**Hand-over: motion table for the turret laboratory**

The customer tests stabilised camera turrets and inertial units. He needs a floor-standing three-axis precision test turntable that gives a unit known angles and rates. Others have asked for the same, so expect about 12 a year, each built to order.

- **Unit:** up to 40 kg, with its centre of mass 225 mm ahead of the pitch axis and 85 mm below the line of sight. Its 7 kg adapter plate comes on top of that. The plate is 426 × 362 mm and its underside lies 350 mm below the line of sight. It has four M8 threads on 394 × 240 mm, and a hole and a slot for 8 mm dowels 300 mm apart.
- **Axes:** all three meet on the line of sight, 1.2 to 1.55 m above the floor, where his collimator reaches. The view ahead stays open.
- **Motion:** azimuth ±170° at 60°/s, pitch ±60° at 100°/s, roll without end at 400°/s. Each axis needs 100°/s² with the full unit.
- **Accuracy:** each axis reads within ±5 arcseconds, with no lost motion on reversal.
- **Lines to the unit:** 24, at 28 V and 2 A each, also while it rolls.
- **Safety:** if power fails, the unit must not drop, and the limited axes must stop unharmed from full speed. Each axis locks by hand for loading.
- **Place:** a clean laboratory, IP20. Everything turns inside a 2.0 m guard circle and stands on a 1.2 m square slab with M16 anchors. Keep it under 900 kg with the unit.
- **Supply:** our own cabinet, with a 310 V bus, 24 V, 5 V and M23 plugs.

The price aim is €120,000 without the cabinet, so it must cost us about €75,000 to make.

We are a small precision machine builder. There is no money for permanent moulds, and two fitters with one hoist put each table together.

**Design reasoning**

**What each axis has to push**

At 100°/s² (1.75 rad/s²) torque follows from inertia. My estimates are 80 kg m² about azimuth, 11 about pitch and 7 about roll, so the axes ask 140, 19 and 12 N m. A full unit on its adapter plate, before anyone rebalances the table, adds about 22 N m on roll and 26 on pitch when level, or √(26² + 22²) = 34 at the worst pitch angle. That makes 53 N m on pitch and 34 on roll. These estimates need testing on the first table.

**An open front decides the layout**

The unit looks forward and rolls without end, so roll is the innermost axis, with a faceplate behind the unit. Pitch carries roll, and azimuth carries both. A closed ring as pitch frame would be stiffer, but the shelf reaches 395 mm ahead of the pitch axis. The ring's front bar would have to pass beyond that, across the line of sight. I use a U-shaped cradle open to the front, inside a U-shaped yoke.

The widths follow from inside out. The fixture's lowest corner rolls on a radius of √(418² + 106²) = 431 mm. The cradle's legs stand at 452, its outer faces at 534 and the yoke's arms from 567 to 703. The drive drums end at 846. The axes meet at 1,376 mm, so the shelf's front corners, 575 mm from that point, clear the yoke's lid at 744.

**Direct drive, and one cartridge used three times**

A geared motor would be smaller, but its tooth error and wind-up show at slow rates and on reversal. Frameless torque motors at 1:1 have neither.

One 40 N m motor covers roll's 34 N m but not pitch's 53. A larger motor for pitch would mean a second set of housing, shaft and hub. Two of the roll motors, one at each end of the cradle, give 80 N m. The cost aim settles it: one cartridge design serves both pitch drums and roll, 36 sets a year.

Each cartridge has a turned aluminium housing, a hollow 42CrMo4 shaft and two 100 × 140 × 20 angular contact bearings, 50 mm apart. Aluminium would let go of bearings as it warms, so they sit in a pressed steel sleeve. At 40 K over the room a 152 mm seat loses 152 × 11e-6 × 40 = 0.067 mm of its 0.09 mm grip. Tolerances can take the other 0.023 mm, so 0.09 must be the least grip on the drawings. The right pair places the cradle. The left pair slides 1 mm either way, against 1,250 × 23e-6 × 10 = 0.29 mm if yoke and cradle differ by 10 K.

**Azimuth under the deck**

Azimuth needs its own motor: 180 N m rated, 450 peak, 310 mm across. It hangs with its bearings in a cast iron housing from the pedestal's deck. Iron grows nearly as the bearings do; an aluminium seat of 250 mm would open by 0.055 mm in 20 K. The 180 × 250 × 33 bearings allow a hollow shaft, in which the rotor's hub leaves 110 mm open for the harness. A skirt on the neck covers the joint with a 3 mm gap. That is enough for IP20, and a rubbing seal would add friction.

**Castings**

The pedestal is cast iron, since it stands still. Yoke, neck and cradle are A356, because everything above the bearing adds inertia. Half of the roughly 230 kg on the pitch axis puts 1.1 kN on each head. At the edge of the yoke's boss that is about 460 N m, or 460,000 / (380 × 15 × 120) = 0.7 MPa in the beam's top and bottom, and the arm's and drive's own weight at most doubles it. Stiffness and pouring set most walls at 10 to 15 mm, not strength.

Welded frames need no pattern, but they need fitting, welding and stress relief every time. At twelve a year wooden patterns and sand cores suit the cost aim better. They ask for 1° of draft, rounded cores and machining stock on the seats. The seats of both yoke heads are bored in line, and so are those of the cradle.

**Fixture and balance**

The faceplate is 7075, 620 × 25 mm. A 6061 upright carries the shelf at the given 350 mm, with two gussets below. Opposite sits a 23.5 kg steel weight, 277 mm above the roll axis: 23.5 × 9.81 × 0.277 = 64 N m. Pitch is trimmed with 1.5 kg plates on the legs: three a side as delivered, six for the full unit.

A flat upright is cheap to mill, but it bends. Between its lowest screws and the shelf's, 70 mm, the unit's 89 N m and its plate's 14 turn it by 103,000 × 70 / (70,000 × 276,000) = 0.37 mrad, about 77 arcseconds. The encoders can't see that, so a unit's attitude must be referred to its own base. Whether the customer can do so has still to be asked; if not, the upright must be thicker.

**Stopping without power**

Pitch can drop a load, so it gets a spring-applied brake of 240 N m. Roll has none and relies on being balanced, which isn't enough: a full unit with its counterweight off pulls with 22 + 64 = 86 N m. A holding brake wants 1.5 times its load, so roll needs one of at least 129 N m, which must fit round the slip ring and may lengthen the drum. It has to be worked out how the slip ring's case is held and wired behind that brake, and where the brake's own wires pass the left pitch shaft. If it weighs 5.3 kg, as one of 150 N m does, it adds 5.3 × 9.81 × 0.32 = 17 N m behind the pitch axis, so trim plates worth as much must come off there for the pitch sums to hold. On pitch, with three trim plates a side left behind, a bare faceplate is the worst case, about 122 N m. The three more a side for a full unit add 6 × 1.46 × 9.81 × 0.30 = 26 N m, so they must come off while the lock pin is in. Forgotten plates mustn't drop the cradle, though. A brake of 150 N m would hold those 148 with no reserve, where 1.5 × 148 = 222 N m is needed. The one of 240 N m is 45 mm deep instead of 33, so all three drums get a cap 12 mm deeper and stay alike.

Pitch switches open at 62°, and at 71° a steel striker meets a damper good for 29 J. The axis brings ½ × 11 × 1.75² = 17 J, and a full unit's unbalance at most 34 × 0.245 = 8 J more between the switch and the end of the damper's 12 mm. Azimuth must turn 340° in all, so a fixed block would cost travel. A lever that swings to either side stops both directions: switches at 171°, lever at 174°. Its damper takes 48 J against ½ × 80 × 1.05² = 44 J.

Each axis has a 16 mm lock pin. Its switch opens before the tip reaches the eye, so the drive is off first. In azimuth, 450 N m at 276 mm put 1.6 kN on the pin, 8 MPa in shear.

**Wires through three turning joints**

Azimuth and pitch have limited travel, so plain torsion cables do. The azimuth bundle hangs from a gland in the yoke and twists over 0.9 m, at most 200° a metre. Roll needs a slip ring: 30 ways of 2 A, feeding two 12-way sockets on the faceplate. Ten M23 sockets on the pedestal take the cabinet's plugs.

**Building and servicing it**

Two fitters build the azimuth drive and the three cartridges on the bench. The azimuth drive drops into the pedestal, then neck and yoke go on. The cradle is hoisted between the heads and the pitch cartridges are pushed in from outside. The harness is drawn in before caps and covers close. The faceplate goes on with the azimuth and pitch pins in, and the fixture with all three in, as roll's pin enters an eye on the faceplate. Drum caps have open slots, so they come off over the cables and bare encoders, switches and brake.

**Check against the brief**

- Unit and plate interface: met; 40 kg and the plate within rated torque by estimate.
- Axes: met, meeting at 1,376 mm; view ahead open.
- Travel: met, ±170°, ±60° and endless.
- Speeds and 100°/s²: to be tested. Roll has the least margin, 34 of 40 N m. With roll at full rate, gyroscopic torque adds 7 × 7.0 × 1.05 = 51 N m on pitch while azimuth turns at full rate, and 7 × 7.0 × 1.75 = 86 N m on azimuth while pitch does. Either axis can then pass its rated torque, but not its peak.
- ±5 arcseconds: to be tested. Each axis has an absolute ring with two opposed heads; the upright's bend comes on top at the unit, and stays open until the customer has answered.
- No lost motion: none from gears, as no axis has any. What bearing preload and screwed joints leave is to be measured on reversal.
- 24 lines: met. 2 A on all of them at once: to be tested for heat, as slip ring and sockets are rated for just that.
- No drop: held by estimate on pitch, 240 against 148 N m even with six trim plates a side left behind, which is 1.6 times the load. The 148 must be measured on the first table, as the brake has only 18 N m over the wanted 222. Missed on roll if a full unit isn't balanced: 22 N m swing it down, or 86 with its counterweight off, slowed only by the closed windings.
- Stops: met by estimate on pitch with power gone, 25 of 29 J, to be tested on azimuth. Azimuth has only 4 J in hand, so its inertia must be measured before it runs at full speed. If its motor still pushed at rated torque, 180 × 0.12 = 22 J more would drive the lever to the end of its slot, and at peak torque 450 × 0.12 = 54 J. The switch at 171° must therefore end the push before the lever at 174°, 50 ms later at full speed, which the first table has to show. Pitch's switch at 62° must do the same, as 220 × 0.088 = 19 J more at peak torque would overrun its damper.
- Hand locks: met on all three axes.
- Guard circle: met, 1.71 m. Slab: met, 1.0 m across with five M16 anchors.
- Mass: about 660 kg estimated without a unit, to be weighed. Even 750 kg with a full unit would pass.
- IP20: to be tested.
- Supply: met, with motors for 310 V, brake and switches for 24 V, read heads for 5 V, and M23 sockets.
- Cost: served by the shared cartridge, the sand castings and the flat fixture, but the €75,000 isn't shown yet. Quotes for castings, machining and bought parts must be added up with the fitters' hours before release.

Two burdens stay with the user. Without a unit the cradle is tail-heavy by about 76 N m, which leaves the motors' 80 N m almost nothing for acceleration, so for an empty run the trim plates must move to the front. Azimuth has no brake, nor has roll as yet; they coast for a second or two, and the guard's gate must stay locked until they stand.

One point is still missing from the model that follows, and it holds up its release:

- a brake for roll

design.py (build123d, millimetres) builds the pieces and their assembly, and ends with product, the parts list, where each made piece names the folder of its shop programs. Its other words: bodies: what moves as one, the first standing still; joins: how the copies of a body hold; joints: a tree, each at 0 in the pose drawn; after: joints that move first; holds_by: the pair that keeps a setting, or hand, or load; stops: copies that meet at the end of a range; followers: pushed along until they touch; springs: their two ends; cables: drawn only; order: each copy with the way it comes from, and how far; show: about six seconds of the product at work; bends: pressed aside as the other moves; yearly: how many are made in a year; spec: the ratings, loads, sizes and flows of such a product; drives: what moves each axis; tools: tool points with their payload. Part 1 of 4:

FILE: design.py
"""Three-axis precision test turntable: conical pedestal, U yoke, U cradle and a rolling faceplate, all on direct drives."""

import functools
import math
from typing import NamedTuple

from build123d import *


# ---------------------------------------------------------------- holes and turned outlines
PITCH = {3: 0.5, 4: 0.7, 5: 0.8, 6: 1, 8: 1.25, 10: 1.5, 12: 1.75, 16: 2}
CLEARANCE = {3: 3.4, 4: 4.5, 5: 5.5, 6: 6.6, 8: 9, 10: 11, 12: 13.5, 16: 18}
CAP_HEAD = {3: 5.5, 4: 7, 5: 8.5, 6: 10, 8: 13, 10: 16, 12: 18}
COUNTERBORE = {3: 6, 4: 8, 5: 10, 6: 11, 8: 14, 10: 18, 12: 22}
PILOT_PLAY, SPIGOT_PLAY = 0.04, 0.2  # off the diameter of a close pilot, and of a large spigot in a milled seat
DOWEL_GRIP = 0.02  # off the hole that holds a dowel
DOWEL_D, DOWEL_DEEP = 8, 12  # the dowels of strikers and fixture, and how far each stands in either piece
SLOT_PLAY, SLOT_RUN = 0.02, 2  # a dowel beside a pilot or another dowel stands in a slot that points at it: so much wider and longer than the dowel
GLAND_GAP = 1  # under a gland's flange, so that its nose clamps the outer rings
LEAD_IN = 1  # chamfer at the mouth of a milled seat
BREAK = 0.4  # off a cut edge that a hand meets
DRAFT = 1  # of the castings
CORE_R = 4  # fillet inside the castings
DOWN = (Align.CENTER, Align.CENTER, Align.MAX)
UP = (Align.CENTER, Align.CENTER, Align.MIN)


class Holes(NamedTuple):
    """Like holes; each spot's z points out of the face."""
    spots: list
    d: float
    depth: float
    through: bool = True
    pitch: float = 0
    sunk: float = 0
    sink_d: float = 0
    reamed: bool = False


class Slot(NamedTuple):
    """A blind slot for a dowel of diameter d; it runs along its spot's x."""
    spot: Location
    d: float
    depth: float


class Round(NamedTuple):
    """A turned outline from z = start: (diameter, z where it ends) outside and inside, and grooves (diameter, from, to)."""
    start: float
    outside: list
    inside: list = []
    grooves: list = []
    edge: float = 0.5


def polar(radius, angle):
    return radius * math.cos(math.radians(angle)), radius * math.sin(math.radians(angle))


def circle(count, d, first=0):
    return [polar(d / 2, first + 360 * k / count) for k in range(count)]


def corners(x, y):
    return [(x, y), (-x, y), (-x, -y), (x, -y)]


def hexagon(flats):
    return circle(6, flats / math.cos(math.pi / 6))


def slope(angle):
    return math.tan(math.radians(angle))


def top(z):
    return Plane.XY.offset(z)


def under(z):
    """A face that looks down; its y is the piece's -y."""
    return Plane((0, 0, z), (1, 0, 0), (0, 0, -1))


def on(face, points):
    return [face.location * Pos(x, y) for x, y in points]


def below(z, points):
    """Spots on a face that looks down, at the piece's own x and y."""
    return on(under(z), [(x, -y) for x, y in points])


def turned_by(angle, points):
    return [tuple(Vector(x, y).rotate(Axis.Z, angle))[:2] for x, y in points]


def radial(radius, z, angles):
    return [Plane((*polar(radius, a), z), (0, 0, 1), (*polar(1, a), 0)).location for a in angles]


def tapped(spots, m, depth, through=False, pitch=0):
    return Holes(spots, m, depth, through, pitch or PITCH[m])


def clear(spots, m, depth, sunk=0):
    return Holes(spots, CLEARANCE[m], depth, sunk=sunk, sink_d=COUNTERBORE[m] if sunk else 0)


def reamed(spots, d, depth, through=True):
    return Holes(spots, d, depth, through, reamed=True)


def dowel_seats(spots, depth=DOWEL_DEEP, through=False):
    """Holes that hold their dowels."""
    return reamed(spots, DOWEL_D - DOWEL_GRIP, depth, through)


def hole_section(h):
    """Half the section of one hole; a blind thread has three pitches of tap drill under it."""
    r = h.d / 2
    mouth = [(h.sink_d / 2, 0), (h.sink_d / 2, -h.sunk), (r, -h.sunk)] if h.sunk else [(h.sink_d / 2, 0), (r, r - h.sink_d / 2)] if h.sink_d else [(r, 0)]
    floor = [(r - h.pitch / 2, -h.depth), (r - h.pitch / 2, -h.depth - 3 * h.pitch)] if h.pitch and not h.through else []
    points = [(0, 0), *mouth, (r, -h.depth), *floor]
    return points + [(0, points[-1][1])]


def drill(*groups):
    """Cuts holes into the piece being built."""
    holes = []
    for h in groups:
        hole = Solid.revolve(section(hole_section(h)).face(), 360, Axis.Z)
        holes += [spot * hole for spot in h.spots]
    if holes:
        add(holes, mode=Mode.SUBTRACT)


def stairs(start, steps):
    """(radius, z) corners of a stepped outline."""
    zs = [start, *(z for _, z in steps)]
    return [p for (d, z1), z0 in zip(steps, zs) for p in ((d / 2, z0), (d / 2, z1))]


def outline(shape):
    """The half section of a turned piece, anticlockwise, with its outer corners chamfered."""
    end, bored = shape.outside[-1][1], shape.inside or [(0, shape.outside[-1][1])]
    loop = stairs(shape.start, shape.outside) + stairs(shape.start, bored + [(0, end)] * (bored[-1][1] < end))[::-1]
    points = []
    for a, b, c in zip(loop[-1:] + loop, loop, loop[1:] + loop[:1]):
        back, ahead = Vector(a) - Vector(b), Vector(c) - Vector(b)
        if b[0] > 0 and ahead.cross(back).Z > 0:
            points += [tuple(Vector(b) + v.normalized() * shape.edge)[:2] for v in (back, ahead)]
        else:
            points.append(b)
    return points


def section(points, plane=Plane.XZ):
    """A sketch through corners (u, v) or (u, v, radius)."""
    with BuildSketch(plane) as sketch:
        with BuildLine():
            Polyline(*[p[:2] for p in points], close=True)
        make_face()
        for u, v, *radius in points:
            if radius:
                fillet(sketch.vertices().sort_by_distance((u, v, 0))[0], radius[0])
    return sketch.sketch


def turn(shape):
    """Adds a turned body to the piece being built."""
    revolve(section(outline(shape)), Axis.Z)
    for d, z0, z1 in shape.grooves:
        revolve(section([(d / 2, z0), (d, z0), (d, z1), (d / 2, z1)]), Axis.Z, mode=Mode.SUBTRACT)


def seat(face, d, depth):
    """Cuts a round seat with its lead-in."""
    with Locations(face):
        Cylinder(d / 2, depth, align=DOWN, mode=Mode.SUBTRACT)
        Cone(d / 2, d / 2 + LEAD_IN, LEAD_IN, align=DOWN, mode=Mode.SUBTRACT)


def break_edges(part, *faces):
    """Breaks the outer edge of each of these flat faces of the piece being built."""
    planes = [face if isinstance(face, Plane) else Plane(face) for face in faces]
    flats = [flat for plane in planes for flat in part.faces().filter_by(plane) if plane.contains(flat.center(), 0.01)]
    chamfer([edge for flat in flats for edge in flat.outer_wire().edges()], BREAK)


def dowel_slot(slot):
    """Cuts a dowel's slot into the piece being built."""
    with BuildSketch(Plane(slot.spot)) as sketch:
        SlotOverall(slot.d + SLOT_RUN, slot.d + SLOT_PLAY)
    extrude(sketch.sketch, -slot.depth, mode=Mode.SUBTRACT)


def box_corners(w, h, radius, x=0, y=0):
    return [(x + u, y + v, radius) for u, v in corners(w / 2, h / 2)]


def mirrored(half):
    """A symmetric outline from its right half."""
    return half + [(-p[0], *p[1:]) for p in half[::-1]]


# ---------------------------------------------------------------- main sizes
AXIS_Z = 1376  # where the three axes meet
BASE_TURN = 6
AZIMUTH_TRAVEL, PITCH_TRAVEL = 170, 60  # to each side

# ---------------------------------------------------------------- pedestal
FLANGE_D, SOLE_Z, FLANGE_Z = 1000, 5, 25
CONE_R, BAND_R, BAND_Z, DECK_Z, DECK_R = 420, 368, 360, 510, 365
PEDESTAL_WALL, DECK_T, LIP_R = 12, 18, 396
LEDGE_Z, LEDGE_T, LEDGE_R, WELL_D = 492, 25, 292, 370  # ledge that the azimuth housing hangs from
RIBS, RIB_T = 8, 12
CONE_LEAN = math.degrees(math.atan((CONE_R - BAND_R) / (BAND_Z - FLANGE_Z)))
ANCHOR_AT, EYE_AT, EYE_TURNS = circle(5, 920, -90), circle(4, 920, 45), (60, 80, 80, 60)
PAD_THREAD, PAD_PITCH, PAD_TOP, PAD_KEY = 30, 1.5, FLANGE_Z - 1, 19  # a hexagon key levels it from above, then an M16 anchor goes through it
PAD = Round(0, [(76, SOLE_Z), (PAD_THREAD, PAD_TOP)], [(PAD_KEY + 0.3, PAD_TOP)], [(27.5, SOLE_Z, SOLE_Z + 3)])
PAD_TAPS = tapped(below(SOLE_Z, ANCHOR_AT), PAD_THREAD, FLANGE_Z - SOLE_Z, True, PAD_PITCH)
EYE_TAPS = tapped(below(SOLE_Z, EYE_AT), 16, FLANGE_Z - SOLE_Z, True)  # DIN 580 M16

HATCH_W, HATCH_H, HATCH_T, HATCH_R, HATCH_Z, HATCH_CORNER = 180, 222, 2, 406, 146, 5
HATCH_SIDES = (-90, 180, 90)  # front, left and rear
HATCH_WINDOW = box_corners(136, 176, 20)
HATCH_AT = corners(82, 101)  # along the arc, and up
HATCH_SEAT = CONE_R - (HATCH_Z - FLANGE_Z) * slope(CONE_LEAN) + 1
HATCH_FACES = [Rot(0, 0, a + 90) * Pos(0, -HATCH_SEAT, HATCH_Z) * Rot(90 - CONE_LEAN, 0, 0) for a in HATCH_SIDES]


def on_hatch(height):
    return [Pos(0, v, -HATCH_R) * Rot(0, math.degrees(u / HATCH_R), 0) * Pos(0, 0, HATCH_R + height) for u, v in HATCH_AT]


HATCH_HOLES = clear(on_hatch(HATCH_T), 5, 2 * HATCH_T)
HATCH_TAPS = tapped([face * spot for face in HATCH_FACES for spot in on_hatch(0)], 5, 16, True)

BOX_W, BOX_H, BOX_DEEP, BOX_WALL, BOX_X, BOX_Z, BOX_LEAN = 220, 92, 32, 6, 416, 106, 2
BOX_FACE = Pos(BOX_X, 0, BOX_Z) * Rot(0, 0, 90) * Rot(90 - BOX_LEAN, 0, 0)
BOX_OUTLINE, BOX_POCKET = box_corners(BOX_W, BOX_H, 4), box_corners(180, BOX_H - 2 * BOX_WALL, 9)
BOX_WINDOW = box_corners(160, 68, 12)
BOX_SEAT_T, BOX_HOLLOW = 18, box_corners(BOX_W - 2 * PEDESTAL_WALL, 100, 12, 0, -14)  # the box's seat is cored out from behind
BOX_AT = corners(100, 35)
SOCKET_AT = [(36 * x, y) for y in (20, -20) for x in (2, 1, 0, -1, -2)]  # ten sockets for the cabinet's cables, the first four for the motors
BOX_HOLES = clear(on(top(BOX_DEEP), BOX_AT), 5, BOX_DEEP, 6)
SOCKET_TAPS = tapped(on(top(BOX_DEEP), SOCKET_AT), 20, BOX_WALL, True, 1.5)
EARTH_STUD, EARTH_WASHER_T = 16, 0.8
EARTH_TAP = tapped([Pos(-54, -BOX_H / 2, 14) * Rot(90, 0, 0)], 8, BOX_WALL + 1, True)
BOND_TAP = tapped(below(LEDGE_Z - LEDGE_T, [polar(210, -10)]), 6, LEDGE_T, True)  # the pedestal's own earth screw
BOX_TAPS = tapped([BOX_FACE * Pos(x, y) for x, y in BOX_AT], 5, 11)

# ---------------------------------------------------------------- azimuth drive
AZ_BORE, AZ_SEAT, AZ_WIDE, AZ_RING = 180, 250, 33, 10  # bearing 71936
AZ_TOP_Z, AZ_FOOT_Z, AZ_FLANGE_D, AZ_BODY_R = 512, 287, 490, 174
AZ_UPPER_Z, AZ_LOWER_Z = 475, 402  # undersides of the bearings
AZ_CLAMP_Z = AZ_UPPER_Z + AZ_WIDE
AZ_SHOULDER_D, AZ_STATOR_D, AZ_BELL_Z, AZ_GAP_D, AZ_STATOR_FLANGE = 232, 310, 367, 243, 338
AZ_SPIGOT_D, AZ_SPIGOT_H, AZ_RECESS_D = 376, 7, 494  # centres the housing in the ledge; the recess clears its flange
AZ_END_Z, AZ_HEAD_Z, AZ_HOLLOW, AZ_PILOT = 366, 582, 130, 150
AZ_NUT_PITCH, AZ_NUT_T = 3, 32
AZ_LEAD = 90  # the hub's pilot is in the shaft before the magnets reach the stator
AZ_ROTOR_D, AZ_ROTOR_Z, AZ_SCALE_Z, AZ_SCALE_BORE, AZ_SCALE_D = 206, 274, 262, 235, 255
AZ_STATOR_Z, AZ_CARRIER_T, AZ_CARRIER_BORE, AZ_CARRIER_D = 275, 8, 258, 344
AZ_CARRIER_Z = AZ_STATOR_Z - AZ_CARRIER_T
AZ_HOUSING_AT, AZ_GLAND_AT, AZ_STATOR_AT = circle(8, 464), circle(8, 274, 22.5), circle(8, 324, 22.5)
AZ_HUB_AT, AZ_ROTOR_AT, AZ_SCALE_AT = circle(8, 155), circle(8, 221), circle(6, 245, 15)
NECK_AT, NECK_DOWEL_AT = circle(8, 225, 22.5), [polar(112.5, 0)]
AZ_PLUG_AT = polar(143, 45)

AZ_SHAFT = Round(AZ_END_Z, [(AZ_BORE, AZ_CLAMP_Z), (200, AZ_HEAD_Z - 25), (250, AZ_HEAD_Z), (AZ_PILOT - SPIGOT_PLAY, AZ_HEAD_Z + 6)],
                 [(AZ_HOLLOW, AZ_END_Z + AZ_LEAD + 5), (AZ_HOLLOW + 4, AZ_HEAD_Z + 6)], [(175, AZ_LOWER_Z - 4, AZ_LOWER_Z + 2)], 1)
AZ_INNER_SPACER = Round(AZ_LOWER_Z + AZ_WIDE, [(AZ_BORE + 2 * AZ_RING, AZ_UPPER_Z)], [(AZ_BORE + 0.1, AZ_UPPER_Z)])
AZ_OUTER_SPACER = Round(AZ_LOWER_Z + AZ_WIDE, [(AZ_SEAT - 0.1, AZ_UPPER_Z)], [(AZ_SEAT - 2 * AZ_RING, AZ_UPPER_Z)])
AZ_GLAND = Round(AZ_CLAMP_Z, [(AZ_SEAT - 0.1, AZ_TOP_Z + GLAND_GAP), (294, AZ_TOP_Z + 10)], [(AZ_SHOULDER_D, AZ_TOP_Z), (202, AZ_TOP_Z + 10)])
AZ_HUB = Round(AZ_SCALE_Z - 6, [(AZ_SCALE_BORE, AZ_SCALE_Z), (254, AZ_ROTOR_Z), (AZ_ROTOR_D, AZ_END_Z), (AZ_HOLLOW - PILOT_PLAY, AZ_END_Z + AZ_LEAD)],
               [(186, AZ_END_Z - 12), (110, AZ_END_Z + 4), (118, AZ_END_Z + AZ_LEAD)])

AZ_HOUSING_TURN = 22.5  # the housing stands this far clockwise in the pedestal
AZ_HOUSING_HOLES = clear(on(top(AZ_TOP_Z), turned_by(AZ_HOUSING_TURN, AZ_HOUSING_AT)), 10, AZ_TOP_Z - LEDGE_Z, 9)
LEDGE_TAPS = tapped(on(top(LEDGE_Z), AZ_HOUSING_AT), 10, LEDGE_T, True)
AZ_GLAND_HOLES = clear(on(top(AZ_TOP_Z + 10), AZ_GLAND_AT), 8, 10 - GLAND_GAP)
AZ_GLAND_TAPS = tapped(on(top(AZ_TOP_Z), turned_by(AZ_HOUSING_TURN, AZ_GLAND_AT)), 8, 18)
AZ_STATOR_TAPS = tapped(below(AZ_FOOT_Z, turned_by(AZ_HOUSING_TURN, AZ_STATOR_AT)), 6, 13)
AZ_CARRIER_HOLES = clear(below(AZ_CARRIER_Z, AZ_STATOR_AT), 6, AZ_CARRIER_T)
AZ_HUB_HOLES = clear(below(AZ_END_Z - 12, AZ_HUB_AT), 8, 12)
AZ_HUB_TAPS = tapped(below(AZ_END_Z, AZ_HUB_AT), 8, 16)
AZ_JACK_TAPS = tapped(below(AZ_END_Z - 12, turned_by(22.5, AZ_HUB_AT[::2])), 8, 12, True)  # jacking screws ease the rotor in and draw it out
AZ_ROTOR_HOLES = clear(below(AZ_HUB.start, AZ_ROTOR_AT), 5, AZ_ROTOR_Z - AZ_HUB.start)
AZ_ROTOR_TAPS = tapped(below(AZ_ROTOR_Z, AZ_ROTOR_AT), 5, 14)
AZ_SCALE_TAPS = tapped(below(AZ_SCALE_Z, AZ_SCALE_AT), 3, AZ_ROTOR_Z - AZ_SCALE_Z, True)
NECK_TAPS = tapped(on(top(AZ_HEAD_Z), NECK_AT), 10, 25, True)
SHAFT_DOWEL_HOLE = reamed(on(top(AZ_HEAD_Z), NECK_DOWEL_AT), 8 - DOWEL_GRIP, 25)

SCALE_T, READ_GAP = 10, 0.8  # encoder ring, and its air gap
READER, READER_AT = (17, 36, 12.5), [(11, 9), (11, -9)]
READER_HOLES = clear(on(top(READER[2]), READER_AT), 3, READER[2], 4)  # their play sets the air gap, against a feeler
AZ_READERS = [Rot(0, 0, a) * Pos(AZ_SCALE_D / 2 + READ_GAP, 0, AZ_CARRIER_Z) * Rot(180, 0, 0) for a in (0, 180)]
AZ_READER_TAPS = tapped([p * Pos(x, y) for p in AZ_READERS for x, y in READER_AT], 3, AZ_CARRIER_T, True)

SHEET_T, BEND_R = 2, 2
GRIP_M, GRIP_BORE, GRIP_NUT_T = 50, 44, 5  # the cable gland from which the harness hangs
HANGER_W, HANGER_SPAN, HANGER_FEET, HANGER_DROP, HANGER_EYE = 108, 280, 340, 112, GRIP_M + 0.5  # strap that guides the harness and carries the board
HANGER_PLACE = Pos(0, 0, AZ_CARRIER_Z) * Rot(0, 0, 90) * Rot(180, 0, 0)
HANGER_AT = corners(158, 24)
HANGER_HOLES = clear(on(top(SHEET_T), HANGER_AT), 5, SHEET_T)
HANGER_TAPS = tapped([HANGER_PLACE * Pos(x, y) for x, y in HANGER_AT], 5, AZ_CARRIER_T, True)
BOARD_W, BOARD_H, BOARD_T, STANDOFF_H, BOARD_DROP = 100, 80, 1.6, 10, 58
BOARD_AT = corners(45, 35)
BOARD_SLOTS = [(20 * k - 31, y) for y in (-31, 31) for k in range(4)]
BOARD_PLUGS = BOARD_SLOTS[:7] + [(42, 0)]  # pitch limits, pitch lock, roll lock; azimuth limits, azimuth lock; the cabinet
BOARD_WALL = Plane((-HANGER_SPAN / 2, 0, BOARD_DROP), (0, 1, 0), (-1, 0, 0))
STANDOFF_HOLES = Holes([BOARD_WALL.location * Pos(x, y, SHEET_T) for x, y in BOARD_AT], 4.2, SHEET_T)
BOARD_HOLES = Holes(on(top(BOARD_T), BOARD_AT), 3.2, BOARD_T)

# ---------------------------------------------------------------- neck, end stop and locks
FOOT_Z, NECK_R, NECK_RIM_R, NECK_RIM_Z, SKIRT_Z = 608, 220, 235, 588, 515
SKIRT_T, YOKE_PILOT, YOKE_PILOT_H = 12, 260, 6
LUG_X, LUG_W, LUG_Z = 250, 40, 538
YOKE_AT, YOKE_DOWEL_AT = circle(12, 310, 15), circle(2, 310)
NECK_HOLES = clear(on(top(FOOT_Z + YOKE_PILOT_H), NECK_AT), 10, FOOT_Z + YOKE_PILOT_H - AZ_HEAD_Z, 12)
NECK_DOWEL_HOLE = reamed(below(AZ_HEAD_Z, NECK_DOWEL_AT), 8, FOOT_Z + YOKE_PILOT_H - AZ_HEAD_Z)
YOKE_TAPS = tapped(on(top(FOOT_Z), YOKE_AT), 12, 24, True)
NECK_PIN_HOLES = reamed(on(top(FOOT_Z), YOKE_DOWEL_AT), 10 - DOWEL_GRIP, 14, False)

PIN_D, PIN_HEIGHT, PIN_STROKE, PIN_SETBACK = 16, 62, 18, 2  # withdrawn, the pin's tip lies inside its bracket
EYE_L, EYE_W, EYE_T = 68, 30, 32  # lock eye, which on the neck is the striker too
PITCH_EYE_T = 24  # swings past the cast arm
LOCK_EYE_AT = [(24, 0), (-24, 0)]
LOCK_EYE_OUTLINE = box_corners(EYE_L, EYE_W, 2)
LOCK_EYE_HOLES = {t: clear(on(top(t), LOCK_EYE_AT), 8, t, 8) for t in (EYE_T, PITCH_EYE_T)}
AZ_EYE = radial(LUG_X, DECK_Z + PIN_HEIGHT, [0])[0]
LUG_TAPS = tapped([AZ_EYE * Pos(x, y) for x, y in LOCK_EYE_AT], 8, 19)

LOCK_GAP, LOCK_L, LOCK_W, LOCK_H, LOCK_WALL, LOCK_FOOT, LOCK_CHEEK = 4, 56, 66, 88, 24, 14, 8
LOCK_NOOK = [(y, z, 6.5) for y, z in ((LOCK_W / 2 - LOCK_CHEEK, LOCK_FOOT), (LOCK_W / 2 - LOCK_CHEEK, LOCK_H + 8), (-LOCK_W / 2 - 8, LOCK_H + 8), (-LOCK_W / 2 - 8, LOCK_FOOT))]
LOCK_AT, SENSE_X, DETENT_X = [(42, 11), (42, -22)], 45, 14
AZ_LOCK = Pos(LUG_X + EYE_T + LOCK_GAP, 0, DECK_Z)
BARREL_PLACE = Plane((LOCK_WALL, 0, PIN_HEIGHT), (0, 0, 1), (1, 0, 0)).location
PIN_PLACE = BARREL_PLACE * Pos(0, 0, PIN_SETBACK - LOCK_WALL)
COLLAR_D, COLLAR_T, STEM_D, KNOB_Z, KNOB_M = 20, LOCK_GAP + PIN_SETBACK, 14, 142, 8  # the collar has left the switch's face when the pin reaches the eye
COLLAR_Z = LOCK_WALL - PIN_SETBACK + PIN_STROKE
PIN = Round(0, [(PIN_D - PILOT_PLAY, COLLAR_Z), (COLLAR_D - 0.2, COLLAR_Z + COLLAR_T), (STEM_D - 0.1, KNOB_Z), (KNOB_M, KNOB_Z + 13)], [], [(6, KNOB_Z, KNOB_Z + 3)], 0.8)
BALL_D, NOTCH_DEEP = 5, 0.8  # ball detent
NOTCH_Z = [DETENT_X - PIN_SETBACK, DETENT_X - PIN_SETBACK + PIN_STROKE]
BALL_Y = (PIN_D - PILOT_PLAY + BALL_D) / 2 - NOTCH_DEEP
GRUB_L, SPRING_D, SPRING_WIRE, SPRING_FREE = 8, 4.6, 0.6, 17.5
SPRING_L = LOCK_W / 2 - GRUB_L - BALL_Y - 1.8
KNOB = Round(KNOB_Z, [(20, KNOB_Z + 20), (40, KNOB_Z + 29)], edge=1.5)
KNOB_TAP = tapped(below(KNOB_Z, [(0, 0)]), KNOB_M, 16)
BARREL = Round(0, [(46, 26), (28, 97)], [(COLLAR_D, PIN_STROKE + COLLAR_T), (STEM_D, 97)])
BARREL_AT = circle(2, 37, 45)
BARREL_HOLES = clear(on(top(26), BARREL_AT), 4, 26)
SENSE_TAP = tapped(radial(23, SENSE_X - LOCK_WALL, [180]), 5, 14, True, 0.5)
LOCK_HOLES = clear(on(top(LOCK_FOOT), LOCK_AT), 8, LOCK_FOOT)
LOCK_WIRE_HOLE = Holes(on(top(LOCK_FOOT), [(SENSE_X, 0)]), 6, LOCK_FOOT)
LOCK_BORE = reamed([BARREL_PLACE], PIN_D, LOCK_WALL)
BARREL_TAPS = tapped([BARREL_PLACE * Pos(x, y) for x, y in BARREL_AT], 4, 11)
DETENT_PLACE = Pos(DETENT_X, 0, PIN_HEIGHT) * Rot(-90, 0, 0)
DETENT_TAP = tapped([DETENT_PLACE * Pos(0, 0, LOCK_W / 2)], 8, 11)
DETENT_BORE = Holes(DETENT_TAP.spots, 5.2, LOCK_W / 2)

# The lock eye passes 2 above a switch, which opens at 171 degrees, and meets the stop lever at 174. The lever gives 7 degrees more against one of two buffers:
# the 44 J of the unbraked axis at full speed put 2.6 kN on the eye. The block's x runs along the eye's path, its y upward and its z toward the axis.
STOP_R, STOP_T, STOP_FOOT_T, STOP_FOOT_W, STOP_FOOT_H = 298, 42, 52, 168, 18
STOP_PLACE = Plane((-STOP_R, 0, DECK_Z), (0, 1, 0), (1, 0, 0)).location
STOP_W, STOP_DROP, BUFFER_DROP, PIVOT_DROP, PIVOT_D, PIVOT_L = 104, 94, 28, 78, 12, 40  # what hangs under the deck
BUFFER_M, AZ_BUFFER, BUFFER_PRESS = 6, (34, 30, 9), 0.5  # diameter, length and stud; the two hold the lever upright
LEVER_W, LEVER_T, LEVER_HEAD_T, LEVER_HEAD_Y, LEVER_SWING = 20, 24, 36, 114, 15
LEVER_OUTLINE = mirrored([(LEVER_W / 2, -10, 8), (LEVER_W / 2, 104, 8), (15, 120, 10), (13, 138, 6)])
LEVER_PLACE = Pos(0, -PIVOT_DROP, (STOP_T - LEVER_T) / 2)
LEVER_HOLE = Holes(on(top(LEVER_T), [(0, 0)]), PIVOT_D + 0.1, LEVER_T)
BUFFER_SPAN = LEVER_W + 2 * (AZ_BUFFER[1] - BUFFER_PRESS)
STOP_OUTLINE = mirrored([(STOP_W / 2, -STOP_DROP, 6), (STOP_W / 2, 0, 8.5), (STOP_FOOT_W / 2, 0), (STOP_FOOT_W / 2, STOP_FOOT_H, 3)])
STOP_WINDOW = box_corners(BUFFER_SPAN, 52, 8.5, 0, -BUFFER_DROP)
STOP_TOP, STOP_SOLE = Plane((0, STOP_FOOT_H, STOP_T / 2), (1, 0, 0), (0, 1, 0)), Plane((0, -STOP_DROP, STOP_T / 2), (1, 0, 0), (0, -1, 0))
SLOT_HALF = (PIVOT_DROP + STOP_FOOT_H) * slope(LEVER_SWING) + LEVER_W / 2 / math.cos(math.radians(LEVER_SWING))  # the slot's ends stop the lever where the buffers' stroke ends
LEVER_SLOT, LEVER_FORK, SLOT_DEEP = box_corners(2 * SLOT_HALF, LEVER_T + 1, 6.5), box_corners(52, LEVER_T + 1, 8.5), STOP_FOOT_H + 11
SLOT_RELIEFS = Holes(on(STOP_TOP, corners(SLOT_HALF - 3.5, LEVER_T / 2 - 3)), 10, SLOT_DEEP)
STOP_AT, STOP_WELL = [(75, 0), (-75, 0)], box_corners(132, STOP_T + 1, 6.5)
STOP_DECK = Plane(STOP_PLACE * STOP_TOP.offset(-STOP_FOOT_H).location)
BUFFERS = [Plane((s * BUFFER_SPAN / 2, -BUFFER_DROP, STOP_T / 2), (0, 0, 1), (-s, 0, 0)).location for s in (-1, 1)]
SWITCH, SWITCH_AT = (28, 18, 8), [(5, 0), (16, 0)]  # flat inductive limit switch; it looks up, 5 from its far end
SWITCH_HOLES = clear(on(top(SWITCH[2]), SWITCH_AT), 3, SWITCH[2], 3.2)
AZ_SWITCHES = [Plane((s * 49, STOP_FOOT_H, STOP_FOOT_T - SWITCH[1] / 2), (-s, 0, 0), (0, 1, 0)).location for s in (-1, 1)]
STOP_HOLES = clear(on(STOP_TOP, STOP_AT), 8, STOP_FOOT_H)
BUFFER_TAPS = tapped([p * Pos(0, 0, (BUFFER_SPAN - STOP_W) / 2) * Rot(180, 0, 0) for p in BUFFERS], BUFFER_M, (STOP_W - BUFFER_SPAN) / 2, True)
PIVOT_HOLE = reamed(on(top(STOP_T), [(0, -PIVOT_DROP)]), PIVOT_D - DOWEL_GRIP, STOP_T)
STOP_SWITCH_TAPS = tapped([p * Pos(x, y) for p in AZ_SWITCHES for x, y in SWITCH_AT], 3, 9)
STOP_TAPS = tapped(on(STOP_DECK, STOP_AT), 8, 20)
AZ_LOCK_TAPS = tapped([AZ_LOCK * Pos(x, y) for x, y in LOCK_AT], 8, DECK_T, True)
AZ_LOCK_WIRE_HOLE = Holes([AZ_LOCK * Pos(SENSE_X, 0)], 6, DECK_T)
DECK_WIRE_AT = [polar(262, 180 + s * 40) for s in (1, -1)]
DECK_WIRE_HOLES = Holes(on(top(DECK_Z), DECK_WIRE_AT), 10, DECK_Z - LEDGE_Z + LEDGE_T)

# ---------------------------------------------------------------- drive cartridge, used three times; z runs outward from the shaft's flange
DRUM_D, MOUNT_Z, SEAM_Z, DRUM_Z, HUB_FLANGE_D = 256, 170, 204, 312, 170
BORE, SEAT, WIDE, RING = 100, 140, 20, 6  # bearing 71920
NOSE_Z, INNER_Z, OUTER_Z, GLAND_Z, END_Z, BELL_Z = 38, 46, 116, 140, 164, 236
CLAMP_Z = OUTER_Z + WIDE
NOSE_D, BODY_D, STUB_D, STUB_L, WAY_D, HOLLOW_D = 180, 200, 50, 24, 30, 60
STATOR_D, STATOR_Z, STATOR_FLANGE, GAP_D, ROTOR_D, ROTOR_Z = 190, 182, 214, 139, 112, 238
CARRIER_Z, CARRIER_T, CARRIER_BORE, SCALE_Z, SCALE_BORE, SCALE_D, HUB_Z = 244, 4, 153, 246, 130, 150, 258
NUT_PITCH, NUT_T, CAP_T, CAP_CORNER = 2, 26, 2, 4
SLEEVE_D, SLEEVE_Z, SLEEVE_GRIP = 152, 42, 0.09  # steel seat of the bearings, still tight in its aluminium housing at 40 K over the room
FLOAT = 1  # the left pair of bearings slides so far either way in its sleeve, and the right pair alone places the cradle
HUB_LEAD = 64  # the hub's pilot is in the shaft before the magnets reach the stator
FLANGE_SCREW_R, DOWEL_TURN = 50, 30
MOUNT_AT, STATOR_AT, GLAND_AT, FLANGE_AT, DOWEL_AT = circle(6, 232), circle(6, 202), circle(6, 162), circle(6, 2 * FLANGE_SCREW_R), [polar(FLANGE_SCREW_R, DOWEL_TURN)]
HUB_AT, ROTOR_AT, SCALE_AT, SLIP_AT, VANE_AT = circle(6, 80), circle(6, 121), circle(4, 140, 45), circle(3, 52, 30), [polar(57, 78), polar(57, 102)]
PLUG_AT, PLUG_HOLE, CARRIER_D, HUB_CUP = polar(89, 212), 16, 216, 96
CAP_ANGLES, CAP_SCREW_Z = (45, 135, 225, 315), 214

SHAFT = Round(-STUB_L, [(STUB_D - PILOT_PLAY, 0), (HUB_FLANGE_D, 26), (BORE + 2 * RING, INNER_Z), (BORE, END_Z)], [(WAY_D, 36), (HOLLOW_D, END_Z)],
              [(96.5, CLAMP_Z - 2, CLAMP_Z + 2)], 1)
HOUSING = Round(NOSE_Z, [(NOSE_D - PILOT_PLAY, 110), (BODY_D - PILOT_PLAY, MOUNT_Z), (DRUM_D, SEAM_Z), (DRUM_D - 2 * CAP_T - 0.4, BELL_Z)],
                [(114, SLEEVE_Z), (SLEEVE_D, GLAND_Z), (176, STATOR_Z - 2), (STATOR_D, BELL_Z)])
# The sleeves' bores are finished after pressing
BEARING_SLEEVE = Round(SLEEVE_Z, [(SLEEVE_D + SLEEVE_GRIP, GLAND_Z)], [(130, INNER_Z), (SEAT, GLAND_Z)])
FLOATING_END = GLAND_Z + GLAND_GAP + FLOAT  # the gland sits on this end, clear of the outer rings
FLOATING_SLEEVE = Round(SLEEVE_Z, [(SLEEVE_D + SLEEVE_GRIP, FLOATING_END)], [(130, INNER_Z - FLOAT), (SEAT, FLOATING_END)])
INNER_SPACER = Round(INNER_Z + WIDE, [(BORE + 2 * RING, OUTER_Z)], [(BORE + 0.1, OUTER_Z)])
OUTER_SPACER = Round(INNER_Z + WIDE, [(SEAT - 0.1, OUTER_Z)], [(SEAT - 2 * RING, OUTER_Z)])
GLAND = Round(CLAMP_Z, [(SEAT - 0.1, GLAND_Z + GLAND_GAP), (174, GLAND_Z + 8)], [(132, GLAND_Z + 8)])
HUB_FLOOR = END_Z + 10
HUB = Round(END_Z - HUB_LEAD, [(HOLLOW_D - PILOT_PLAY, END_Z), (ROTOR_D, ROTOR_Z), (149, SCALE_Z), (SCALE_BORE, HUB_Z)], [(50, END_Z - 4), (WAY_D, HUB_FLOOR), (HUB_CUP, HUB_Z)])

FLANGE_TAPS = tapped(below(0, FLANGE_AT), 8, 17)
FLANGE_DOWEL_HOLE = reamed(below(0, DOWEL_AT), 6 - DOWEL_GRIP, 10, False)
HUB_TAPS = tapped(on(top(END_Z), HUB_AT), 6, 15)
LEAD_Z = 13
LEAD_HOLES = Holes(radial(HUB_FLANGE_D / 2, LEAD_Z, (90, 270)), 8, (HUB_FLANGE_D - WAY_D) / 2 + 2)  # the slip ring's leads leave the roll shaft here, behind the faceplate
MOUNT_HOLES = clear(on(top(BELL_Z), MOUNT_AT), 8, BELL_Z - MOUNT_Z)
STATOR_TAPS = tapped(on(top(BELL_Z), STATOR_AT), 5, 15)
GLAND_TAPS = tapped(on(top(GLAND_Z), GLAND_AT), 5, 14)
CAP_TAPS = tapped(radial(DRUM_D / 2 - CAP_T, CAP_SCREW_Z, CAP_ANGLES), 4, 10)
CAP_HOLES = clear(radial(DRUM_D / 2, CAP_SCREW_Z, CAP_ANGLES), 4, 2 * CAP_T)
GLAND_HOLES = clear(on(top(GLAND_Z + 8), GLAND_AT), 5, 8 - GLAND_GAP)
HUB_HOLES = clear(on(top(HUB_FLOOR), HUB_AT), 6, HUB_FLOOR - END_Z)
JACK_TAPS = tapped(on(top(HUB_FLOOR), turned_by(30, HUB_AT[::2])), 6, HUB_FLOOR - END_Z, True)  # jacking screws ease the rotor in and draw it out
ROTOR_HOLES = clear(on(top(HUB_Z), ROTOR_AT), 4, HUB_Z - ROTOR_Z)
ROTOR_TAPS = tapped(on(top(ROTOR_Z), ROTOR_AT), 4, 12)
SCALE_TAPS = tapped(on(top(SCALE_Z), SCALE_AT), 3, SCALE_Z - ROTOR_Z, True)
SLIP_TAPS = tapped(on(top(HUB_FLOOR), SLIP_AT), 4, 9)
VANE_TAPS = tapped(on(top(HUB_Z), VANE_AT), 4, 9)
DECK = CARRIER_Z + CARRIER_T  # the carrier's free face
CARRIER_HOLES = clear(on(top(DECK), STATOR_AT), 5, CARRIER_T)
READER_PLACES = [Rot(0, 0, a) * Pos(SCALE_D / 2 + READ_GAP, 0, DECK) for a in (270, 90)]  # the mean of two opposed heads cancels the ring's run-out
SWITCH_R, SWITCH_TURN = 97, PITCH_TRAVEL + 10  # the outer end of a pitch switch
VANE_W, VANE_TIP = 18, 80  # the vane keeps its switch open to the end of the buffer's stroke, and swings inside the bridge's legs
PITCH_SWITCHES = [Rot(0, 0, 90 + s * SWITCH_TURN) * Pos(SWITCH_R, 0, DECK) * Rot(0, 0, 180) for s in (-1, 1)]
CARRIER_TAPS = tapped([p * Pos(x, y) for places, points in ((READER_PLACES, READER_AT), (PITCH_SWITCHES, SWITCH_AT)) for p in places for x, y in points], 3, CARRIER_T, True)
VANE_OUTLINE = mirrored([(19, 49, 2), (19, 63, 2), (VANE_W / 2, 67, 3), (VANE_W / 2, VANE_TIP, 2)])
VANE_HOLES = clear(on(top(SHEET_T), VANE_AT), 4, SHEET_T)
BRIDGE_W, BRIDGE_SPAN, BRIDGE_FEET, BRIDGE_RISE, BRIDGE_EYE = 36, 166, 218, 18, 24  # strap that guides the cables and keeps the slip ring's case still
BRIDGE_AT, CROSS_AT = STATOR_AT[::3], STATOR_AT[1:3] + STATOR_AT[4:]
SLIP_END, SLIP_PIN_X, SLIP_PIN_D = DECK + BRIDGE_RISE - 3, 18, 3  # the slip ring's case floats: only its pin, in a grommet, touches the bridge
BRIDGE_HOLES = clear(on(top(SHEET_T), BRIDGE_AT), 5, SHEET_T)
SLIP_PIN_HOLE = Holes(on(top(BRIDGE_RISE + SHEET_T), [(SLIP_PIN_X, 0)]), 6, SHEET_T)
BRAKE_D, BRAKE_RISE, BRAKE_FLANGE_T, BRAKE_L, DISC_D, DISC_T = 190, 15, 5, 45, 170, 6  # spring-applied pitch brake in the right drum
BRAKE_Z, BRAKE_FOOT = DECK + BRAKE_RISE, 8
BRAKE_STEM_D, SQUARE, SQUARE_L, SQUARE_CORNER = 66, 52, 16, 5  # the square that drives the disc, and the radius in the corners of the disc's hole
BRAKE_SHAFT = Round(HUB_FLOOR, [(HUB_CUP - 2 * PILOT_PLAY, HUB_FLOOR + BRAKE_FOOT), (BRAKE_STEM_D, BRAKE_Z + SQUARE_L - 2)], edge=1)
BRAKE_SQUARE = corners(SQUARE / 2, SQUARE / 2)
BRAKE_SHAFT_HOLES = clear(on(top(HUB_FLOOR + BRAKE_FOOT), HUB_AT), 6, BRAKE_FOOT)
BRAKE_HOLES = clear(on(top(BRAKE_Z + BRAKE_FLANGE_T), CROSS_AT), 5, BRAKE_FLANGE_T)
CAP_PORT_Z = 268
CAP_PORT = box_corners(38, 72, 5, 0, -36)  # open to the rim, so that the cap comes off over the cables
CAP_PORT_FACE = Plane((0, -DRUM_D / 2, CAP_PORT_Z), (1, 0, 0), (0, -1, 0))

DUCT_W, DUCT_WALL, DUCT_R, DUCT_FOOT = 42, 2.5, 163, (68, 28, 4)
DUCT_AT = [(27.5, -DUCT_R), (-27.5, -DUCT_R)]
DUCT_PORT = box_corners(36, 20, 7, 0, -DUCT_R)
ELBOW = [(-150, MOUNT_Z), (-177, MOUNT_Z), (-169, 248, 12), (-120, 276), (-120, 234), (-147, 228, 4)]
ELBOW_ROOM = [(-152.5, MOUNT_Z), (-174.5, MOUNT_Z), (-166.5, 246.5, 10), (-118, 274), (-118, 237), (-149.5, 230, 6)]
WEDGE = [(-120, MOUNT_Z), (-182, MOUNT_Z), (-134, 272, 3), (-120, 272)]
WEDGE_ROOM = [(-120, MOUNT_Z), (-179, MOUNT_Z), (-132.5, 269), (-120, 269)]
DUCT_HOLES = clear(on(top(MOUNT_Z + DUCT_FOOT[2]), DUCT_AT), 4, DUCT_FOOT[2])

CRADLE_X, PLATE_Y = 534, 40  # where the pitch shafts and the roll shaft bear
RIGHT = Plane((CRADLE_X, 0, 0), (0, 1, 0), (1, 0, 0)).location
LEFT = Plane((-CRADLE_X, 0, 0), (0, -1, 0), (-1, 0, 0)).location
REAR = Plane((0, PLATE_Y, 0), (0, 0, 1), (0, 1, 0)).location
CENTRE = Pos(0, 0, AXIS_Z)
HEADS = [CENTRE * RIGHT, CENTRE * LEFT]


def mounts(places, points, z=MOUNT_Z):
    return [p * Pos(x, y, z) for p in places for x, y in points]


# ---------------------------------------------------------------- yoke; its outline is taken at the parting
YOKE_LEAN, HEAD_R, BOSS_R = 5, DRUM_D / 2, 230
ARM_IN, ARM_OUT, BEAM_Z, BEAM_TOP = 567, 703, FOOT_Z + 1, 744
YOKE_HALF = [(567, BEAM_Z, 4), (ARM_OUT, 857, 4), (ARM_OUT, AXIS_Z + 150), (ARM_IN, AXIS_Z + 150), (ARM_IN, 935, 8), (458, BEAM_TOP, 8)]
YOKE_WALL, FLOOR_Z, ROOF_Z = 12, 635, 724
YOKE_ROOM_HALF = [(558, 624, 12), (688, 861, 12), (688, AXIS_Z + 150), (582, AXIS_Z + 150), (582, 931, 12), (467, 729, 12)]
HEAD_WALLS, BULKHEAD_T, BULKHEAD_X, BULKHEAD_Z = (591, 676), 10, (232, 445), 965
LID_D, LID_T, LID_Z, MOUTH_D, LID_AT = 400, 4, 740, 356, circle(8, 380, 22.5)
DUST_D, DUST_BORE, DUST_T, DUST_Z, DUST_AT = 222, 172, 6, 37, circle(4, 204, 45)
# A pitch switch opens at 62 degrees. At 71 a striker meets one of two buffers on the stop under the left shaft, which takes the 17 J of the unbraked axis at full speed with 3 kN
POST_R, POST_D, POST_GRIP, POST_DEEP, PITCH_BUFFER = 136, 20, 0.06, 20, (28, 26, 7)
BLADE_LEAN, BLADE_HALF, BLADE_H, BLADE_L, STRIKE_HALF = 15, 11, 30, 30, 8  # the blade's faces lean to meet the strikers squarely
POST_PLACE = Pos(0, -POST_R, ARM_IN - CRADLE_X)
POST = Round(-BLADE_L, [(44, 0), (POST_D + POST_GRIP, POST_DEEP)], edge=1)
BLADE_OUTLINE = mirrored([(BLADE_HALF / math.cos(math.radians(BLADE_LEAN)) - y * slope(BLADE_LEAN), y, 1) for y in (-BLADE_H / 2, BLADE_H / 2)])
POST_TAPS = tapped(radial(BLADE_HALF, (CRADLE_X - ARM_IN) / 2, (BLADE_LEAN, 180 - BLADE_LEAN)), BUFFER_M, 9)
STRAP_OUTLINE, STRAP_T, STRAP_AT = mirrored([(20, -152, 6), (44, -30, 20), (44, 30, 20), (20, 152, 6)]), 4, circle(2, 286, 90)  # holds the cable gland
LOCK_PAD_Y = 134  # the pitch lock stands on a milled pad behind the right head
LOCK_PAD = Plane((ARM_IN + 3, LOCK_PAD_Y, AXIS_Z), (1, 0, 0), (0, 1, 0))
PITCH_LOCK = LOCK_PAD.shift_origin((CRADLE_X + PITCH_EYE_T + LOCK_GAP, LOCK_PAD_Y, AXIS_Z)).location
COVER_OUTLINE, COVER_WINDOW, COVER_AT = box_corners(190, 100, 8), box_corners(150, 60, 20), corners(85, 40)  # service covers
COVER_HOLES = clear(on(top(SHEET_T), COVER_AT), 4, SHEET_T)


def yoke_depth(z):
    """Half the yoke's depth at height z."""
    return HEAD_R / math.cos(math.radians(YOKE_LEAN)) + (AXIS_Z - z) * slope(YOKE_LEAN)


YOKE_COVERS = [Pos(s * x, yoke_depth(z), z) * Rot(YOKE_LEAN - 90, 0, 0) * Rot(0, 0, a) for s in (1, -1) for x, z, a in ((338, 676, 0), (635, 1090, 90))]
YOKE_COVER_TAPS = tapped(mounts(YOKE_COVERS, COVER_AT, 0), 4, YOKE_WALL + 1, True)
YOKE_HOLES = clear(on(top(FLOOR_Z), YOKE_AT), 12, FLOOR_Z - FOOT_Z, 2)
YOKE_PIN_HOLE = reamed(below(FOOT_Z, YOKE_DOWEL_AT[:1]), 10, FLOOR_Z - FOOT_Z)
YOKE_PIN_SLOT = Slot(below(FOOT_Z, YOKE_DOWEL_AT)[1], YOKE_PIN_HOLE.d, NECK_PIN_HOLES.depth + 1)
LID_TAPS = tapped(on(top(LID_Z), LID_AT), 4, 9)
LID_HOLES = clear(on(top(LID_T), LID_AT), 4, LID_T)._replace(sink_d=9)
HEAD_TAPS = [tapped(mounts([head], MOUNT_AT), 8, 17) for head in HEADS]
HEAD_DUCT_TAPS = [tapped(mounts([head], DUCT_AT), 4, 10) for head in HEADS]
DUST_HOLES = clear(below(DUST_Z - DUST_T, DUST_AT), 4, DUST_T)._replace(sink_d=9)
POST_HOLE = reamed([HEADS[1] * POST_PLACE * Rot(180, 0, 0)], POST_D, HEAD_WALLS[0] - ARM_IN)
YOKE_BOND_TAP = tapped(on(top(FLOOR_Z), [polar(160, 210)]), 6, 13)  # earth screw
STRAP_HOLES = clear(on(top(STRAP_T), STRAP_AT), 5, STRAP_T)
STRAP_EYE = Holes(on(top(STRAP_T), [(0, 0)]), HANGER_EYE, STRAP_T)
STRAP_TAPS = tapped(on(top(FLOOR_Z), STRAP_AT), 5, 11)
DUST_TAPS = tapped([head * spot for head in HEADS for spot in below(DUST_Z, DUST_AT)], 4, 9)
PITCH_LOCK_TAPS = tapped([PITCH_LOCK * Pos(x, y) for x, y in LOCK_AT], 8, 28, True)
PITCH_LOCK_WIRE_HOLE = Holes([PITCH_LOCK * Pos(SENSE_X, 0)], 6, 26)

# ---------------------------------------------------------------- cradle, about the meeting point of the axes
LEG_X, LEG_FRONT, LEG_BEVEL, BEAM_Y, BACK_Y, CRADLE_H, BOSS_Y = 452, -90, 14, PLATE_Y + 85, PLATE_Y + MOUNT_Z, 158, PLATE_Y + 40
CRADLE_WALL, LEG_WALL, LEG_BOSS_D, LEG_BOSS_T, LEG_WINDOW_D, BOSS_WALLS = 10, 14, 124, 26, 116, (BOSS_Y + 20, BACK_Y - 26)
BOSS_SHELL = 22  # thick enough to feed the boss's front wall from the risers at the back
LEG_COVER_OUTLINE, LEG_COVER_AT = box_corners(122, 122, 12), corners(47.5, 47.5)
LEG_COVER_HOLES = clear(on(top(SHEET_T), LEG_COVER_AT), 4, SHEET_T)
LEG_FACES = [Pos(s * LEG_X, 0, 0) * Rot(0, 0, s * DRAFT) * Rot(0, -s * 90, 0) for s in (1, -1)]
LEG_COVER_TAPS = tapped(mounts(LEG_FACES, LEG_COVER_AT, 0), 4, CRADLE_WALL + 3, True)
LEG_HOLES = [clear(mounts([side], FLANGE_AT, 0), 8, LEG_BOSS_T) for side in (RIGHT, LEFT)]
LEG_DOWEL_SLOTS = [Slot(side * Rot(0, 0, DOWEL_TURN) * Pos(FLANGE_SCREW_R, 0), 6, FLANGE_DOWEL_HOLE.depth + 1) for side in (RIGHT, LEFT)]
PITCH_EYE = Plane((CRADLE_X, LOCK_PAD_Y + PIN_HEIGHT, 0), (0, 0, 1), (1, 0, 0)).location
PITCH_EYE_TAPS = tapped(mounts([PITCH_EYE], LOCK_EYE_AT, 0), 8, LEG_WALL + 7, True)
BACK_TAPS, BACK_DUCT_TAPS = tapped(mounts([REAR], MOUNT_AT), 8, 17), tapped(mounts([REAR], DUCT_AT), 4, CRADLE_WALL + 1, True)
CRADLE_COVERS = [Pos(s * 300, BACK_Y, 0) * Rot(-90, 0, 0) for s in (1, -1)]
CRADLE_COVER_TAPS = tapped(mounts(CRADLE_COVERS, COVER_AT, 0), 4, CRADLE_WALL + 1, True)
CRADLE_BOND_TAP = tapped([Pos(-250, BEAM_Y + CRADLE_WALL, 20) * Rot(-90, 0, 0)], 6, CRADLE_WALL, True)  # earth screw
ROLL_LOCK_X, ROLL_PAD_Z, ROLL_LUG = -200, 81, (LOCK_W + 8, 22)  # the roll lock stands on a milled lug of the beam, behind the faceplate
ROLL_LOCK_Y, ROLL_PAD_L, PAD_STOCK = PLATE_Y + EYE_T + LOCK_GAP, LOCK_L + 2, 3
ROLL_LOCK = Plane((ROLL_LOCK_X, ROLL_LOCK_Y, ROLL_PAD_Z), (0, 1, 0), (0, 0, 1)).location
ROLL_LOCK_TAPS = tapped(mounts([ROLL_LOCK], LOCK_AT, 0), 8, ROLL_LUG[1] + 1, True)
ROLL_LOCK_WIRE_HOLE = Holes([ROLL_LOCK * Pos(SENSE_X, 0)], 6, ROLL_LUG[1] + 1)
BEAM_WIRE_Z = -24
BEAM_WIRE_HOLE = Holes([Pos(ROLL_LOCK_X, BEAM_Y, BEAM_WIRE_Z) * Rot(90, 0, 0)], DECK_WIRE_HOLES.d, CRADLE_WALL)
# Pitch is balanced with plates of 1.5 kg, stacked on studs behind the legs or on their fronts, where a notch clears striker and index block. Spare plates and longer
# studs come with the table: six a side behind balance the full load, thirteen a side in front the empty fixture. White plugs close the seats that aren't used
TRIM_X, TRIM_T, TRIM_AT, TRIM_COUNT, TRIM_STUD_L, TRIM_BOSS = 478, 20, [(0, 40), (0, -40)], 3, 100, (26, 20)
TRIM_OUTLINE = [(y, x, r) for x, y, r in mirrored([(70, -26, 6), (70, 54, 6), (27, 54, 3), (27, 22, 4)])]
TRIM_SEATS = [Pos(s * TRIM_X, BACK_Y, 0) * Rot(-90, 0, 90 - 90 * s) for s in (1, -1)]
TRIM_HOLES = clear(on(top(TRIM_T), TRIM_AT), 10, TRIM_T)
TRIM_TAPS = tapped(mounts(TRIM_SEATS, TRIM_AT, 0), 10, TRIM_BOSS[1], True)
LEG_NOSE_T = 22
FRONT_TRIM_TAPS = tapped(mounts([Pos(s * TRIM_X, LEG_FRONT, 0) * Rot(90, 0, 0) for s in (1, -1)], TRIM_AT, 0), 10, LEG_NOSE_T, True)
STRIKER_OUTLINE, STRIKER_T, STRIKER_AT, STRIKER_PIN_AT = box_corners(58, 48, 3), 22, [(8, 14), (8, -14)], [(22, 15), (22, -15)]
STRIKER_NOSE, STRIKER_NOSE_T = box_corners(24, 2 * STRIKE_HALF, 3, -17), 56
STRIKER_PLACE = Pos(-532, LEG_FRONT, 0) * Rot(90, 0, 0)

STRIKER_HOLES = clear(on(top(STRIKER_T), STRIKER_AT), 8, STRIKER_T, 9)
STRIKER_PIN_SEATS = dowel_seats(on(top(STRIKER_T), STRIKER_PIN_AT), STRIKER_T, True)
STRIKER_TAPS, STRIKER_PINS = tapped(mounts([STRIKER_PLACE], STRIKER_AT, 0), 8, 15), mounts([STRIKER_PLACE], STRIKER_PIN_AT, 0)
STRIKER_PIN_HOLE, STRIKER_PIN_SLOT = reamed(STRIKER_PINS[:1], DOWEL_D, DOWEL_DEEP + 1, False), Slot(STRIKER_PINS[1] * Rot(0, 0, 90), DOWEL_D, DOWEL_DEEP + 1)
HEEL_L, HEEL_T, HEEL_AT = 60, 27, [(0, 18), (0, -18)]  # the striker behind the left shaft
HEEL_OUTLINE, HEEL_PLACE = box_corners(30, HEEL_L, 3), LEFT * Pos(5 - POST_R, HEEL_L / 2 - STRIKE_HALF)
HEEL_HOLES, HEEL_PIN_HOLE = clear(on(top(HEEL_T), HEEL_AT), 8, HEEL_T, 9), reamed(on(top(HEEL_T), [(0, 0)]), DOWEL_D, HEEL_T)
HEEL_TAPS, HEEL_PIN_SEAT = tapped(mounts([HEEL_PLACE], HEEL_AT, 0), 8, LEG_WALL + 2, True), dowel_seats([HEEL_PLACE], LEG_WALL, True)
INDEX_OUTLINE, INDEX_T, INDEX_AT = box_corners(30, 42, 2), 10, [(0, 11), (0, -11)]
INDEX_PLACE = Pos(519, LEG_FRONT, 0) * Rot(90, 0, 0)
INDEX_HOLES = clear(on(top(INDEX_T), INDEX_AT), 6, INDEX_T)
KEEL_OUTLINE, KEEL_W, KEEL_AT = [(0, 0), (0, -20, 2), (76, -20, 2), (76, -8, 2), (46, -8, 6.5), (46, 0)], 48, (12, 36)  # trim weight under the left leg
KEEL_Y = 160
KEEL_PLACE = Pos(-488, KEEL_Y, (BACK_Y - KEEL_Y) * slope(DRAFT) - CRADLE_H / 2) * Rot(-DRAFT, 0, 0) * Rot(0, 0, 180) * Rot(90, 0, 0)
KEEL_HOLES = clear([Pos(18, -20, z - KEEL_W / 2) * Rot(90, 0, 0) for z in KEEL_AT], 6, 20)
KEEL_TAPS = tapped([KEEL_PLACE * spot * Pos(0, 0, -20) for spot in KEEL_HOLES.spots], 6, CRADLE_WALL + 1, True)
INDEX_TAPS = tapped(mounts([INDEX_PLACE], INDEX_AT, 0), 6, 13)

# ---------------------------------------------------------------- faceplate and fixture; z runs toward the front
PLATE_D, PLATE_T = 620, 25
PLATE_WEB, PORT_POCKET = 15, box_corners(42, 42, 6.5)  # each socket lies in a pocket of the back
FACE = CENTRE * Pos(0, PLATE_Y - PLATE_T, 0) * Rot(90, 0, 0)
PLATE_AT = turned_by(90, FLANGE_AT)
UPRIGHT_AT = mirrored([(82, 147), (80, -255), (40, -290)])
DATUM_AT = circle(2, 480, 90)  # a reamed hole and a slot place any fixture; its dowels stay in the fixture
PORTS = [Rot(0, 0, a) * Pos(273, 0) for a in (30, 210)]
PORT_AT = corners(14.5, 14.5)
PLATE_HOLES = clear(on(top(0), PLATE_AT), 8, PLATE_T, 9)
PLATE_DOWEL_SLOT = Slot(under(-PLATE_T).location * Rot(0, 0, DOWEL_TURN - 90) * Pos(FLANGE_SCREW_R, 0), 6, FLANGE_DOWEL_HOLE.depth + 1)
LOAD_TAPS = tapped(on(top(0), circle(6, 420) + circle(6, 540)), 8, PLATE_T, True)
UPRIGHT_TAPS = tapped(on(top(0), UPRIGHT_AT), 10, PLATE_T, True)
DATUM_HOLE, DATUM_SLOT = reamed(on(top(0), DATUM_AT[1:]), DOWEL_D, PLATE_T), Slot(Pos(DATUM_AT[0]) * Rot(0, 0, 90), DOWEL_D, DOWEL_DEEP + 1)
PORT_D = 30
PORT_TAPS = tapped(mounts(PORTS, PORT_AT, 0), 3, PLATE_WEB, True)
ROLL_EYES = below(-PLATE_T, [(s * ROLL_LOCK_X, s * (ROLL_PAD_Z + PIN_HEIGHT)) for s in (1, -1)])  # shelf down and shelf up
ROLL_EYE_TAPS = tapped(mounts(ROLL_EYES, LOCK_EYE_AT, 0), 8, 14)
CLIP_R, CLIP_H, CLIP_T, CLIP_AT = 180, 6.6, 1.2, [(0, 9)]  # hold the sockets' leads to the back
CLIPS = [Rot(0, 0, a) * Pos(CLIP_R, 0, -PLATE_T) * Rot(180, 0, 0) for a in (30, 210)]
CLIP_HOLE = clear(on(top(CLIP_T), CLIP_AT), 3, CLIP_T)
CLIP_TAPS = tapped(mounts(CLIPS, CLIP_AT, 0), 3, 8)

UPRIGHT_W, UPRIGHT_T, UPRIGHT_TOP, UPRIGHT_END = 212, 25, 350, -418
UPRIGHT_OUTLINE = box_corners(UPRIGHT_W, UPRIGHT_TOP - UPRIGHT_END, 3, 0, (UPRIGHT_TOP + UPRIGHT_END) / 2)
SHELF_W, SHELF_L, SHELF_T, SHELF_Y, SHELF_BEVEL = 430, 385, 20, -350, 22
SHELF_PLACE = FACE * Pos(0, SHELF_Y, UPRIGHT_T) * Rot(-90, 0, 0)
SHELF_OUTLINE = mirrored([(SHELF_W / 2 - SHELF_BEVEL, -SHELF_L), (SHELF_W / 2, SHELF_BEVEL - SHELF_L), (SHELF_W / 2, -SHELF_BEVEL), (SHELF_W / 2 - SHELF_BEVEL, 0)])
SHELF_X, TRAY_Y = (-70, 0, 70), -220
TRAY_AT = [(x, TRAY_Y + y) for x, y in corners(197, 120)]
SHELF_PIN_X, TRAY_PIN_AT = (-35, 35), [(s * 150, TRAY_Y) for s in (1, -1)]  # dowels from upright to shelf, and from shelf to payload
GUSSET_T, GUSSET_L, GUSSET_H, GUSSET_TIP = 15, 335, 48, 8
GUSSET_X, GUSSET_ALONG, GUSSET_DOWN = (UPRIGHT_W - GUSSET_T) / 2, (50, 170), 24
GUSSET_OUTLINE = [(0, 0), (0, -GUSSET_H), (GUSSET_L, -GUSSET_TIP), (GUSSET_L, 0)]
GUSSETS = [SHELF_PLACE * Plane((s * GUSSET_X, 0, -SHELF_T), (0, -1, 0), (-1, 0, 0)).location for s in (1, -1)]
WEIGHT_W, WEIGHT_H, WEIGHT_T, WEIGHT_Y, POST_H = 290, 150, 70, 277, 65  # its thickness, and plates on the studs' free ends, balance the payload about roll
WEIGHT_OUTLINE = box_corners(WEIGHT_W, WEIGHT_H, 8)
STUD_X, STUD_Y, STUD_L = 85, 40, 260
STUD_AT = corners(STUD_X, STUD_Y)
BAR_OUTLINE = box_corners(34, 158, 3, 0, -6)
WEIGHT_PLACE = FACE * Pos(0, WEIGHT_Y, UPRIGHT_T + POST_H)
